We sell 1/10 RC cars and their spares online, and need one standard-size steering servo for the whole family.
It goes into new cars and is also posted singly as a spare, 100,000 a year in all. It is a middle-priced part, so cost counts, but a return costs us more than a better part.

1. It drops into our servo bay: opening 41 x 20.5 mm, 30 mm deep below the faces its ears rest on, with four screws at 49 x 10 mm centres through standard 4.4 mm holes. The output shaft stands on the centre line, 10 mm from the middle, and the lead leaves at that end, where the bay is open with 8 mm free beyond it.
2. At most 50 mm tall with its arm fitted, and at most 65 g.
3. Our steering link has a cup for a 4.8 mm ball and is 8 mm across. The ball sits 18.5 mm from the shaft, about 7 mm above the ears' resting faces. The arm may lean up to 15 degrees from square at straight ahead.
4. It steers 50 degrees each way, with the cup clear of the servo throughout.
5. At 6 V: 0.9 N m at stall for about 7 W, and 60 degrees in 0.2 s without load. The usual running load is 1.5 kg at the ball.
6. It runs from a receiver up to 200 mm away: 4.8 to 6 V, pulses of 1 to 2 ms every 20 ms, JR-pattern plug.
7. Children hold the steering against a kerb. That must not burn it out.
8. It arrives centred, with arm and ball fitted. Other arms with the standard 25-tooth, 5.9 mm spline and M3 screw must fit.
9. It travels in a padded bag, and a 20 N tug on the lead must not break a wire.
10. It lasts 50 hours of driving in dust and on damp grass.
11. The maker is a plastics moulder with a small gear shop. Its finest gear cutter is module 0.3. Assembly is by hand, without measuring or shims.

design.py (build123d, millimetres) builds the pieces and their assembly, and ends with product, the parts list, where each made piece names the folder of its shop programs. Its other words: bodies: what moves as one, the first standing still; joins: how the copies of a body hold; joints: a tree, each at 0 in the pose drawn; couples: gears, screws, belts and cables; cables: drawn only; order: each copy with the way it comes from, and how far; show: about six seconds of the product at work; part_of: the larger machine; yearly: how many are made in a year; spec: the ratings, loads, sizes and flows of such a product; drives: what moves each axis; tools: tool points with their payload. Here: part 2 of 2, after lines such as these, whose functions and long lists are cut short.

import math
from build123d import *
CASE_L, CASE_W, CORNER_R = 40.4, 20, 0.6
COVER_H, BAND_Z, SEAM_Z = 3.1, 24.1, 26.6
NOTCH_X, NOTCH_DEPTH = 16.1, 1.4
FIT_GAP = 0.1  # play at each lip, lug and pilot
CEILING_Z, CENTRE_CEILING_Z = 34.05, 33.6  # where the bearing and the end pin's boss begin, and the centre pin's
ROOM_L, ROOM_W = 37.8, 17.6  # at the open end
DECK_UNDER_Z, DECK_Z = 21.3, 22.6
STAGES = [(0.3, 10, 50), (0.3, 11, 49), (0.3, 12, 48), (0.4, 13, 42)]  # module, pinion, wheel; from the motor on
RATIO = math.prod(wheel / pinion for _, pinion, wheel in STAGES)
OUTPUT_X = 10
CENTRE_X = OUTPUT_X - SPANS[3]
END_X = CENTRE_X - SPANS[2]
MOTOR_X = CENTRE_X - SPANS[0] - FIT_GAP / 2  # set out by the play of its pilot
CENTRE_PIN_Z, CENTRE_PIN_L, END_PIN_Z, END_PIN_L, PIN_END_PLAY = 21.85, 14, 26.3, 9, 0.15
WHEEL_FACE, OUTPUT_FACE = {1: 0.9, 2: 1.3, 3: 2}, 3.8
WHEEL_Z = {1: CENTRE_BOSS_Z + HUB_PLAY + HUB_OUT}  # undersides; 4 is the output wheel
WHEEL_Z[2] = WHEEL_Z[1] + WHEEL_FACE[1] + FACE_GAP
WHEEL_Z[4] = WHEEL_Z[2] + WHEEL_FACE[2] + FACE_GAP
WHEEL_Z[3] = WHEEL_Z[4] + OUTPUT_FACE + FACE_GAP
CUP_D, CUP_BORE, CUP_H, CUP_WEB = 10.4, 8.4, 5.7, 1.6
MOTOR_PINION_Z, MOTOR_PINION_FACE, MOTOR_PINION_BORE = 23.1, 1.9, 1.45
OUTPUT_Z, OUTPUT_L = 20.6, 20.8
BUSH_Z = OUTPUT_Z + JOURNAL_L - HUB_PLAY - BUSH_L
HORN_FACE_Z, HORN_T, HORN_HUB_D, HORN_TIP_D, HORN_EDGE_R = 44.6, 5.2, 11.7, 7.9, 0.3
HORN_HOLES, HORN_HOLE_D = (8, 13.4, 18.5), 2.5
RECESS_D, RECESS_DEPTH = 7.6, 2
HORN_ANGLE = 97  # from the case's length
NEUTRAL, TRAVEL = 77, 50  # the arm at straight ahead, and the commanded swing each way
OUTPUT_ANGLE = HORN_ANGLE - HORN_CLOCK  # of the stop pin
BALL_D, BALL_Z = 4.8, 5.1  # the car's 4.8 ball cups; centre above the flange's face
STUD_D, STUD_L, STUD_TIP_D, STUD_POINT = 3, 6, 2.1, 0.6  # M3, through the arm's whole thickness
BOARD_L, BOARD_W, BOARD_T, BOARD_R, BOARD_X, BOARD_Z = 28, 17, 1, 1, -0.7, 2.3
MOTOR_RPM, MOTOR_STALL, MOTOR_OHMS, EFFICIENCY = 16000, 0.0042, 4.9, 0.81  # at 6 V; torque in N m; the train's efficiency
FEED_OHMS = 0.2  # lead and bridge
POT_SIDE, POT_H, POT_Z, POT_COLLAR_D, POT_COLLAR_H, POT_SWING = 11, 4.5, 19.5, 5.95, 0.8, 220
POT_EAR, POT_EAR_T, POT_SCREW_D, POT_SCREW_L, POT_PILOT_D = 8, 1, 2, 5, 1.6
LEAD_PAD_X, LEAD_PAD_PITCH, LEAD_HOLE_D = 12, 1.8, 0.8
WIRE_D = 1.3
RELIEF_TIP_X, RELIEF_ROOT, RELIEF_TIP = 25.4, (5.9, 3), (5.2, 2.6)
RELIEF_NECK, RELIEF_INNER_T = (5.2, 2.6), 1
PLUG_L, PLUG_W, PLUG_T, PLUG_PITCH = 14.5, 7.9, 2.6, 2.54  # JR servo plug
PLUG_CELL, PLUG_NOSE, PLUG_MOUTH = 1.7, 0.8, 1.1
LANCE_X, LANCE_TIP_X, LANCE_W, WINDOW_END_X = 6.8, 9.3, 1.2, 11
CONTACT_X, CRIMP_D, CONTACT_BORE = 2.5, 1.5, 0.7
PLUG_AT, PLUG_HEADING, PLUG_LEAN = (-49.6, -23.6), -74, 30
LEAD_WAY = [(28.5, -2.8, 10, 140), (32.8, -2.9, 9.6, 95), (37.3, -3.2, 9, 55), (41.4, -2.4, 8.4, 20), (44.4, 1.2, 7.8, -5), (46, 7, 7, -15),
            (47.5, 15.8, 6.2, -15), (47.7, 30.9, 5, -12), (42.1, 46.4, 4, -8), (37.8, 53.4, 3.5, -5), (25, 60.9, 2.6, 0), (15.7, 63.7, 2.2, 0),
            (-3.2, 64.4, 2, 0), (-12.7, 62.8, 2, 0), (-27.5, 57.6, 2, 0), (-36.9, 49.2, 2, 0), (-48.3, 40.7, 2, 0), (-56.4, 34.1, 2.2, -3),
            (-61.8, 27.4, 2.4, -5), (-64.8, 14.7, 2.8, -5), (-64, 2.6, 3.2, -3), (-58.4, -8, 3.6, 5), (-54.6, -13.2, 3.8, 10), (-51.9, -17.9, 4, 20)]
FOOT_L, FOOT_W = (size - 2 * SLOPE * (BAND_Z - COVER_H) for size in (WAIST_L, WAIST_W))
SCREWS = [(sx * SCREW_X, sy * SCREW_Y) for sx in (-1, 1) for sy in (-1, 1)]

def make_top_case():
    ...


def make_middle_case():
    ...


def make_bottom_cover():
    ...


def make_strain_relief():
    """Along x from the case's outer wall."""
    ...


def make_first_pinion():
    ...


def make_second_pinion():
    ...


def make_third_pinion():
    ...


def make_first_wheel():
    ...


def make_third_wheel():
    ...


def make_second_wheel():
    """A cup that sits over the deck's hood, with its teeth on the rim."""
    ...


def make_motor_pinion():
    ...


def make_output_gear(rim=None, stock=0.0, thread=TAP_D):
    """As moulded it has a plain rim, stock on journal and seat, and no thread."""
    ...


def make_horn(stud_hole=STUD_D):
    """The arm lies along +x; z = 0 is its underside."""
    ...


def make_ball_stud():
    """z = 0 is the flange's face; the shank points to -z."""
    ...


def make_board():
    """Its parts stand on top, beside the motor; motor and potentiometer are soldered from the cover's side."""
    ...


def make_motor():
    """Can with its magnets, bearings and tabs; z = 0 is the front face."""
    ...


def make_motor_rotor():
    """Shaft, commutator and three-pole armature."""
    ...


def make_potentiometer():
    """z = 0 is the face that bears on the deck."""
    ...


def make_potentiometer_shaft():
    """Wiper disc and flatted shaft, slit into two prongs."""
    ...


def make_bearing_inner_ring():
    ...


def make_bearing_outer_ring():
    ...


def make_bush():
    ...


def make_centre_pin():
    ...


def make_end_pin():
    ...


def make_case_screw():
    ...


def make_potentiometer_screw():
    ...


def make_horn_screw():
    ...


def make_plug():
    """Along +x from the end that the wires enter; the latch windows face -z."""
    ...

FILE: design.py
def make_contact():
    with BuildPart() as contact:
        with BuildSketch(Plane.YZ.offset(LANCE_TIP_X)):
            Rectangle(PLUG_CELL, PLUG_CELL)
            Rectangle(CONTACT_BORE, CONTACT_BORE, mode=Mode.SUBTRACT)
        extrude(amount=PLUG_L - PLUG_NOSE - LANCE_TIP_X)
        with BuildSketch(Plane.YZ.offset(CONTACT_X)):  # crimp barrel
            Circle(CRIMP_D / 2)
        extrude(amount=LANCE_TIP_X - CONTACT_X)
    return contact.part


# ---------------------------------------------------------------- places
SERVO = Location((0, 0, CASE_W / 2), (90, 0, 0))
PLUG_Z = (PLUG_W * math.cos(math.radians(PLUG_LEAN)) + PLUG_T * math.sin(math.radians(PLUG_LEAN))) / 2
PLUG = Location((*PLUG_AT, PLUG_Z), PLUG_HEADING) * Rot(-90 - PLUG_LEAN, 0, 0)


def meshing(stage, wheel_angle, toward):
    """The angle at which a stage's pinion, lying in the direction toward from its wheel, is in mesh."""
    _, pinion_teeth, wheel_teeth = STAGES[stage]
    return (toward + 180 + (180 - wheel_teeth * (wheel_angle - toward)) / pinion_teeth) % (360 / pinion_teeth)


GEAR3_ANGLE = meshing(3, OUTPUT_ANGLE, 180)
GEAR2_ANGLE = meshing(2, GEAR3_ANGLE, 180)
GEAR1_ANGLE = meshing(1, GEAR2_ANGLE, 0)
MOTOR_ANGLE = meshing(0, GEAR1_ANGLE, 180)


def place(x, z, angle=0, y=0):
    return SERVO * Location((x, y, z), angle)


def point(x, y, z, frame=SERVO):
    return [round(v, 3) for v in (frame * Pos(x, y, z)).position]


def way(x, y, z, frame=SERVO):
    return [round(v, 3) for v in ((frame * Pos(x, y, z)).position - frame.position).normalized()]


def lead_core(side, finish):
    """One core of the lead, from its pad to its contact; side is 1 for signal, 0 for plus, -1 for ground."""
    inner_x = ROOM_L / 2 - FIT_GAP - RELIEF_INNER_T
    start = [(point(x, -side * pitch, z), way(1, 0, 0)) for x, pitch, z in
             ((LEAD_PAD_X, LEAD_PAD_PITCH, BOARD_Z + BOARD_T + FIT_GAP + WIRE_D / 2), (inner_x, WIRE_D, COVER_H), (RELIEF_TIP_X, WIRE_D, COVER_H))]
    end = [(point(x, -side * PLUG_PITCH, 0, PLUG), way(1, 0, 0, PLUG)) for x in (0, CONTACT_X)]
    middle = [Vector(point(RELIEF_TIP_X, 0, COVER_H)), *(Vector(p[:3]) for p in LEAD_WAY), PLUG.position]
    spots = [Vector(start[-1][0])]
    for before, here, after, (*_, lean) in zip(middle, middle[1:], middle[2:], LEAD_WAY):
        left = Vector(0, 0, 1).cross(after - before).normalized()
        spots.append(here + (Vector(0, 0, math.cos(math.radians(lean))) + left * math.sin(math.radians(lean))) * side * WIRE_D)
    spots.append(Vector(end[0][0]))
    loop = [(list(b), list(((b - a).normalized() + (c - b).normalized()).normalized())) for a, b, c in zip(spots, spots[1:], spots[2:])]
    return {"d": WIRE_D, "finish": finish, "through": [["case", at, along] for at, along in start + loop + end]}


if __name__ == "__main__":
    horn_at = place(OUTPUT_X, HORN_FACE_Z - HORN_T, HORN_ANGLE)
    upside_down = Rot(180, 0, 0)
    case_screw, contact = make_case_screw(), make_contact()
    assembly = Compound(children=[
        SERVO * make_middle_case(),  # Middle case-1
        SERVO * make_top_case(),  # Top case-1
        SERVO * make_bottom_cover(),  # Bottom cover-1
        *[place(x, NOTCH_DEPTH, y=y) * upside_down * case_screw for x, y in SCREWS],  # Case screw
        place(FOOT_L / 2, COVER_H) * make_strain_relief(),  # Strain relief-1
        place(0, BOARD_Z) * make_board(),  # Control board-1
        place(MOTOR_X, DECK_UNDER_Z) * make_motor(),  # Motor-1
        place(MOTOR_X, DECK_UNDER_Z) * make_motor_rotor(),  # Motor rotor-1
        place(MOTOR_X, MOTOR_PINION_Z, MOTOR_ANGLE) * make_motor_pinion(),  # Motor pinion-1
        place(OUTPUT_X, POT_Z) * make_potentiometer(),  # Potentiometer-1
        place(OUTPUT_X, POT_Z, OUTPUT_ANGLE) * make_potentiometer_shaft(),  # Potentiometer shaft-1
        place(OUTPUT_X - POT_EAR, POT_Z - POT_H) * upside_down * make_potentiometer_screw(),  # Potentiometer screw-1
        place(CENTRE_X, CENTRE_PIN_Z) * make_centre_pin(),  # Centre pin-1
        place(END_X, END_PIN_Z) * make_end_pin(),  # End pin-1
        place(CENTRE_X, WHEEL_Z[1], GEAR1_ANGLE) * make_first_wheel(),  # First wheel-1
        place(CENTRE_X, WHEEL_Z[1] + WHEEL_FACE[1], GEAR1_ANGLE) * make_first_pinion(),  # First pinion-1
        place(END_X, WHEEL_Z[2], GEAR2_ANGLE) * make_second_wheel(),  # Second wheel-1
        place(END_X, WHEEL_Z[2] + CUP_H, GEAR2_ANGLE) * make_second_pinion(),  # Second pinion-1
        place(CENTRE_X, WHEEL_Z[3] + WHEEL_FACE[3], GEAR3_ANGLE) * upside_down * make_third_wheel(),  # Third wheel-1
        place(CENTRE_X, WHEEL_Z[3], GEAR3_ANGLE) * upside_down * make_third_pinion(),  # Third pinion-1
        place(OUTPUT_X, OUTPUT_Z, OUTPUT_ANGLE) * make_output_gear(),  # Output gear-1
        place(OUTPUT_X, BUSH_Z) * make_bush(),  # Bush-1
        place(OUTPUT_X, CEILING_Z) * make_bearing_inner_ring(),  # Bearing inner ring-1
        place(OUTPUT_X, CEILING_Z) * make_bearing_outer_ring(),  # Bearing outer ring-1
        horn_at * make_horn(),  # Horn-1
        horn_at * Pos(0, 0, HORN_T - RECESS_DEPTH) * make_horn_screw(),  # Horn screw-1
        horn_at * Pos(HORN_HOLES[2], 0, 0) * upside_down * make_ball_stud(),  # Ball stud-1
        PLUG * make_plug(),  # Plug-1
        *[PLUG * Pos(0, side * PLUG_PITCH, 0) * contact for side in (-1, 0, 1)],  # Contact
    ])

UP, DOWN = way(0, 0, 1), way(0, 0, -1)
BALL_AT = point(HORN_HOLES[2], 0, -BALL_Z, place(OUTPUT_X, HORN_FACE_Z - HORN_T, HORN_ANGLE))
LOCKS = [NEUTRAL + side * TRAVEL - HORN_ANGLE for side in (-1, 1)]
MOTOR = "brushed DC motor 17 x 18, 6 V 1.2 A stall, 16000 rpm, 4.2 mN m, knurled 1.5 shaft"
POTENTIOMETER = "servo potentiometer 5k, 11 mm, 220 deg, slit flatted shaft, 13.5 mm board legs"
BEARING = "ball bearing MR106ZZ 6x10x3"
JR_PLUG = "JR servo plug, 3-way 2.54 mm, with crimped 3 A sockets"

product = {
    "name": "RC car steering servo, standard size, metal gears",
    "yearly": 100000,
    "pieces": {
        "Top case": {"folder": "top_case", "material": "PA6-GF30", "finish": "black plastic"},
        "Middle case": {"folder": "middle_case", "material": "PA6-GF30", "finish": "black plastic"},
        "Bottom cover": {"folder": "bottom_cover", "material": "PA6-GF30", "finish": "black plastic"},
        "Strain relief": {"folder": "strain_relief", "material": "TPE", "finish": "black rubber"},
        "Horn": {"folder": "horn", "material": "PA6-GF30", "finish": "black plastic",
                 "threads": [{"male": False, "d": STUD_D, "pitch": 0.5, "from": [HORN_HOLES[2], 0, 0], "to": [HORN_HOLES[2], 0, HORN_T]}]},
        "Ball stud": {"folder": "ball_stud", "material": "cold-heading steel C10C", "finish": "nickel",
                      "threads": [{"male": True, "d": STUD_D, "pitch": 0.5, "from": [0, 0, 0], "to": [0, 0, -STUD_L]}]},
        "Motor pinion": {"folder": "motor_pinion", "material": "brass C360", "finish": "brass"},
        "First wheel": {"folder": "first_wheel", "material": "brass C360", "finish": "brass"},
        "Second wheel": {"folder": "second_wheel", "material": "brass C360", "finish": "brass"},
        "First pinion": {"folder": "first_pinion", "material": "phosphor bronze", "finish": "bronze"},
        "Third wheel": {"folder": "third_wheel", "material": "alloy steel 42CrMo4", "finish": "steel"},
        "Second pinion": {"folder": "second_pinion", "material": "alloy steel 42CrMo4", "finish": "blackened steel"},
        "Third pinion": {"folder": "third_pinion", "material": "alloy steel 42CrMo4", "finish": "blackened steel"},
        "Output gear": {"folder": "output_gear", "material": "alloy steel 42CrMo4", "finish": "steel"},
        "Control board": {"folder": "control_board", "material": "FR4", "finish": "green"},
        "Motor": {"bought": MOTOR, "material": "steel", "finish": "zinc steel", "grams": 12},
        "Motor rotor": {"bought": MOTOR, "material": "steel", "finish": "steel", "grams": 5},
        "Potentiometer": {"bought": POTENTIOMETER, "material": "PBT-GF30", "finish": "black plastic", "grams": 0.9},
        "Potentiometer shaft": {"bought": POTENTIOMETER, "material": "acetal (POM)", "finish": "black plastic", "grams": 0.2},
        "Bearing inner ring": {"bought": BEARING, "material": "bearing steel 100Cr6", "finish": "steel", "grams": 0.25},
        "Bearing outer ring": {"bought": BEARING, "material": "bearing steel 100Cr6", "finish": "steel", "grams": 0.45},
        "Bush": {"bought": "sintered bronze bush 5x8x2.5, sized and oil-filled", "material": "sintered bronze", "finish": "bronze", "grams": 0.5},
        "Centre pin": {"bought": "hardened ground miniature shaft 2 h6 x 14", "material": "bearing steel 100Cr6", "finish": "steel", "grams": 0.34},
        "End pin": {"bought": "hardened ground miniature shaft 2 h6 x 9", "material": "bearing steel 100Cr6", "finish": "steel", "grams": 0.22},
        "Case screw": {"bought": "TAPPING 1.7x30", "finish": "blackened steel"},
        "Potentiometer screw": {"bought": "TAPPING 2x5"},
        "Horn screw": {"bought": "ISO7380 M3x6 with locking patch", "finish": "blackened steel"},
        "Plug": {"bought": JR_PLUG, "material": "PA6", "finish": "black plastic", "grams": 0.2},
        "Contact": {"bought": JR_PLUG, "material": "phosphor bronze", "finish": "tin", "grams": 0.08},
    },
    "bodies": {
        "case": ["Middle case-1"],
        "rotor": ["Motor rotor-1", "Motor pinion-1"],
        "first gear": ["First wheel-1", "First pinion-1"],
        "second gear": ["Second wheel-1", "Second pinion-1"],
        "third gear": ["Third wheel-1", "Third pinion-1"],
        "output": ["Output gear-1", "Bearing inner ring-1", "Potentiometer shaft-1", "Horn-1", "Horn screw-1", "Ball stud-1"],
    },
    "joins": [
        ["Motor pinion-1", "Motor rotor-1", "press"],
        ["First pinion-1", "First wheel-1", "press"],
        ["Second pinion-1", "Second wheel-1", "press"],
        ["Third pinion-1", "Third wheel-1", "press"],
        # Both sit on crush ribs against a ledge; the output gear's collar and shoulder shut them in.
        ["Bearing outer ring-1", "Top case-1", "press"],
        ["Bush-1", "Middle case-1", "press"],
        # Light push fits that stand the pins up; what keeps them is the blind hole at each end
        ["Centre pin-1", "Middle case-1", "press"],
        ["End pin-1", "Middle case-1", "press"],
        ["Motor-1", "Middle case-1", "glue"],  # a dab against turning; deck, cradle and cover hold it
        ["Motor-1", "Control board-1", "solder"],
        ["Potentiometer-1", "Control board-1", "solder"],
        ["Potentiometer shaft-1", "Output gear-1", "press"],  # sprung prongs: no play round the axis, and they slide along it
        ["Horn-1", "Output gear-1", "press"],
        ["Ball stud-1", "Horn-1", "glue"],
    ],
    "joints": [
        # The controller's range, 100 degrees; the stop pin allows 188.
        {"name": "steer", "type": "hinge", "on": "case", "moves": "output", "at": point(OUTPUT_X, 0, CEILING_Z), "axis": UP, "range": LOCKS},
        {"name": "third gear", "type": "hinge", "on": "case", "moves": "third gear", "at": point(CENTRE_X, 0, WHEEL_Z[3]), "axis": UP},
        {"name": "second gear", "type": "hinge", "on": "case", "moves": "second gear", "at": point(END_X, 0, WHEEL_Z[3]), "axis": UP},
        {"name": "first gear", "type": "hinge", "on": "case", "moves": "first gear", "at": point(CENTRE_X, 0, WHEEL_Z[1]), "axis": UP},
        {"name": "rotor", "type": "hinge", "on": "case", "moves": "rotor", "at": point(MOTOR_X, 0, DECK_UNDER_Z), "axis": UP},
    ],
    "couples": [
        {"follows": "third gear", "drive": "steer", "ratio": -STAGES[3][2] / STAGES[3][1], "between": ["Third pinion-1", "Output gear-1"]},
        {"follows": "second gear", "drive": "third gear", "ratio": -STAGES[2][2] / STAGES[2][1], "between": ["Second pinion-1", "Third wheel-1"]},
        {"follows": "first gear", "drive": "second gear", "ratio": -STAGES[1][2] / STAGES[1][1], "between": ["First pinion-1", "Second wheel-1"]},
        {"follows": "rotor", "drive": "first gear", "ratio": -STAGES[0][2] / STAGES[0][1], "between": ["Motor pinion-1", "First wheel-1"]},
    ],
    # At 6 V: peak is the stall torque and speed is without load; the rated torque takes 0.4 A.
    "drives": [{"joint": "steer", "by": ["Motor-1", "Motor rotor-1"], "rated": 0.3,
                "peak": round(MOTOR_STALL * RATIO * EFFICIENCY * MOTOR_OHMS / (MOTOR_OHMS + FEED_OHMS), 2), "speed": round(MOTOR_RPM * 6 / RATIO), "brake": False}],
    "tools": [{"on": "Ball stud-1", "at": BALL_AT, "payload_kg": 1.5}],
    # Rail V+: 4.8 to 6 V from the receiver over the red and brown cores (26 AWG) and J1; 1.2 A at stall, laid out for 2 A.
    # Rail +3V3: from the board's regulator U2, 6 mA, for the controller U1 and the potentiometer.
    # Command: a pulse of 1 to 2 ms every 20 ms over the yellow core to U1. Without pulses U1 switches the bridge off; there is no brake or stop button.
    # Motor: its two tabs are soldered into the board, and driven by the bridge Q1 to Q4 (5 A each); U1 keeps the dead time.
    # The marked plus tab goes to the board's plus sign: with plus there, rotor and output turn clockwise, seen from the horn, and the wiper rises.
    # U1 brakes by shorting or reversing the motor, since the receiver's supply takes no current back.
    # U1 closes the position loop, keeps to the travel, and after STALL_SECONDS of stall cuts the motor to 0.4 A, which is 0.8 W.
    # Potentiometer: +3V3, wiper and ground over its three legs, soldered into the board; the wiper goes to an analogue input of U1.
    "cables": [lead_core(1, "#f5c518 plastic"), lead_core(0, "#dc2832 plastic"), lead_core(-1, "#5a3828 plastic")],
    "order": [
        {"put": ["Middle case-1"]},
        {"put": ["Bush-1"], "from": UP, "travel": 10},
        {"put": ["Potentiometer-1", "Potentiometer shaft-1"], "from": DOWN, "travel": 30},
        {"put": ["Potentiometer screw-1"], "from": DOWN, "travel": 25},
        # The board comes with its program loaded and the lead soldered in; the motor's tabs are soldered in this group.
        {"group": "motor and board", "steps": [
            {"put": ["Motor-1", "Motor rotor-1"]},
            {"put": ["Motor pinion-1"], "from": UP, "travel": 6},
            {"put": ["Control board-1"], "from": DOWN, "travel": 6}]},
        # The board slides over its keys and the potentiometer's legs, which are then soldered on its open face.
        {"put": ["@motor and board"], "from": DOWN, "travel": 30},
        # It is threaded on the lead before that is soldered to the board
        {"put": ["Strain relief-1"], "from": DOWN, "travel": 6},
        # Teeth, pins and journal are greased as they go in.
        {"group": "gear 1", "steps": [{"put": ["First wheel-1"]}, {"put": ["First pinion-1"], "from": UP, "travel": 5}]},
        {"put": ["@gear 1"], "path": [[1.6, 0, 0], [10 * v for v in UP]]},  # slid in under the hood
        {"put": ["Centre pin-1", "End pin-1"], "from": UP, "travel": 12},
        {"group": "gear 2", "steps": [{"put": ["Second wheel-1"]}, {"put": ["Second pinion-1"], "from": UP, "travel": 5}]},
        {"put": ["@gear 2"], "from": UP, "travel": 14},
        {"put": ["Output gear-1"], "from": UP, "travel": 16},  # a fork through the bush has first turned the potentiometer's key to the slot
        {"group": "gear 3", "steps": [{"put": ["Third wheel-1"]}, {"put": ["Third pinion-1"], "from": DOWN, "travel": 5}]},
        {"put": ["@gear 3"], "from": UP, "travel": 16},
        {"group": "top", "steps": [{"put": ["Top case-1"]}, {"put": ["Bearing inner ring-1", "Bearing outer ring-1"], "from": DOWN, "travel": 12}]},
        {"put": ["@top"], "from": UP, "travel": 18},
        {"put": ["Bottom cover-1"], "from": DOWN, "travel": 8},
        {"put": [f"Case screw-{n}" for n in range(1, 5)], "from": DOWN, "travel": 34},
        # At its first pulses the servo finds its stop and goes to straight ahead, where the horn is pressed on.
        {"group": "horn", "steps": [{"put": ["Horn-1"]}, {"put": ["Ball stud-1"], "from": DOWN, "travel": 10}]},
        {"put": ["@horn"], "from": UP, "travel": 12},
        {"put": ["Horn screw-1"], "from": UP, "travel": 12},
        {"put": ["Plug-1", "Contact-1", "Contact-2", "Contact-3"], "from": [0, 0, 1], "travel": 10},  # bought crimped on the lead
    ],
    "show": [
        {"move": {"steer": LOCKS[1]}, "seconds": 1},
        {"move": {"steer": LOCKS[0]}, "seconds": 2},
        {"move": {"steer": 10}, "seconds": 1.4},
        {"move": {"steer": NEUTRAL - HORN_ANGLE}, "seconds": 1},
        {"move": {"steer": 0}, "seconds": 0.6},
    ],
    "part_of": "1/10 RC car",
    "spec": {"grams": 58, "volts": 6, "watts": 7, "loads": [{"joint": "steer", "newton_metres": 0.9}]},
}
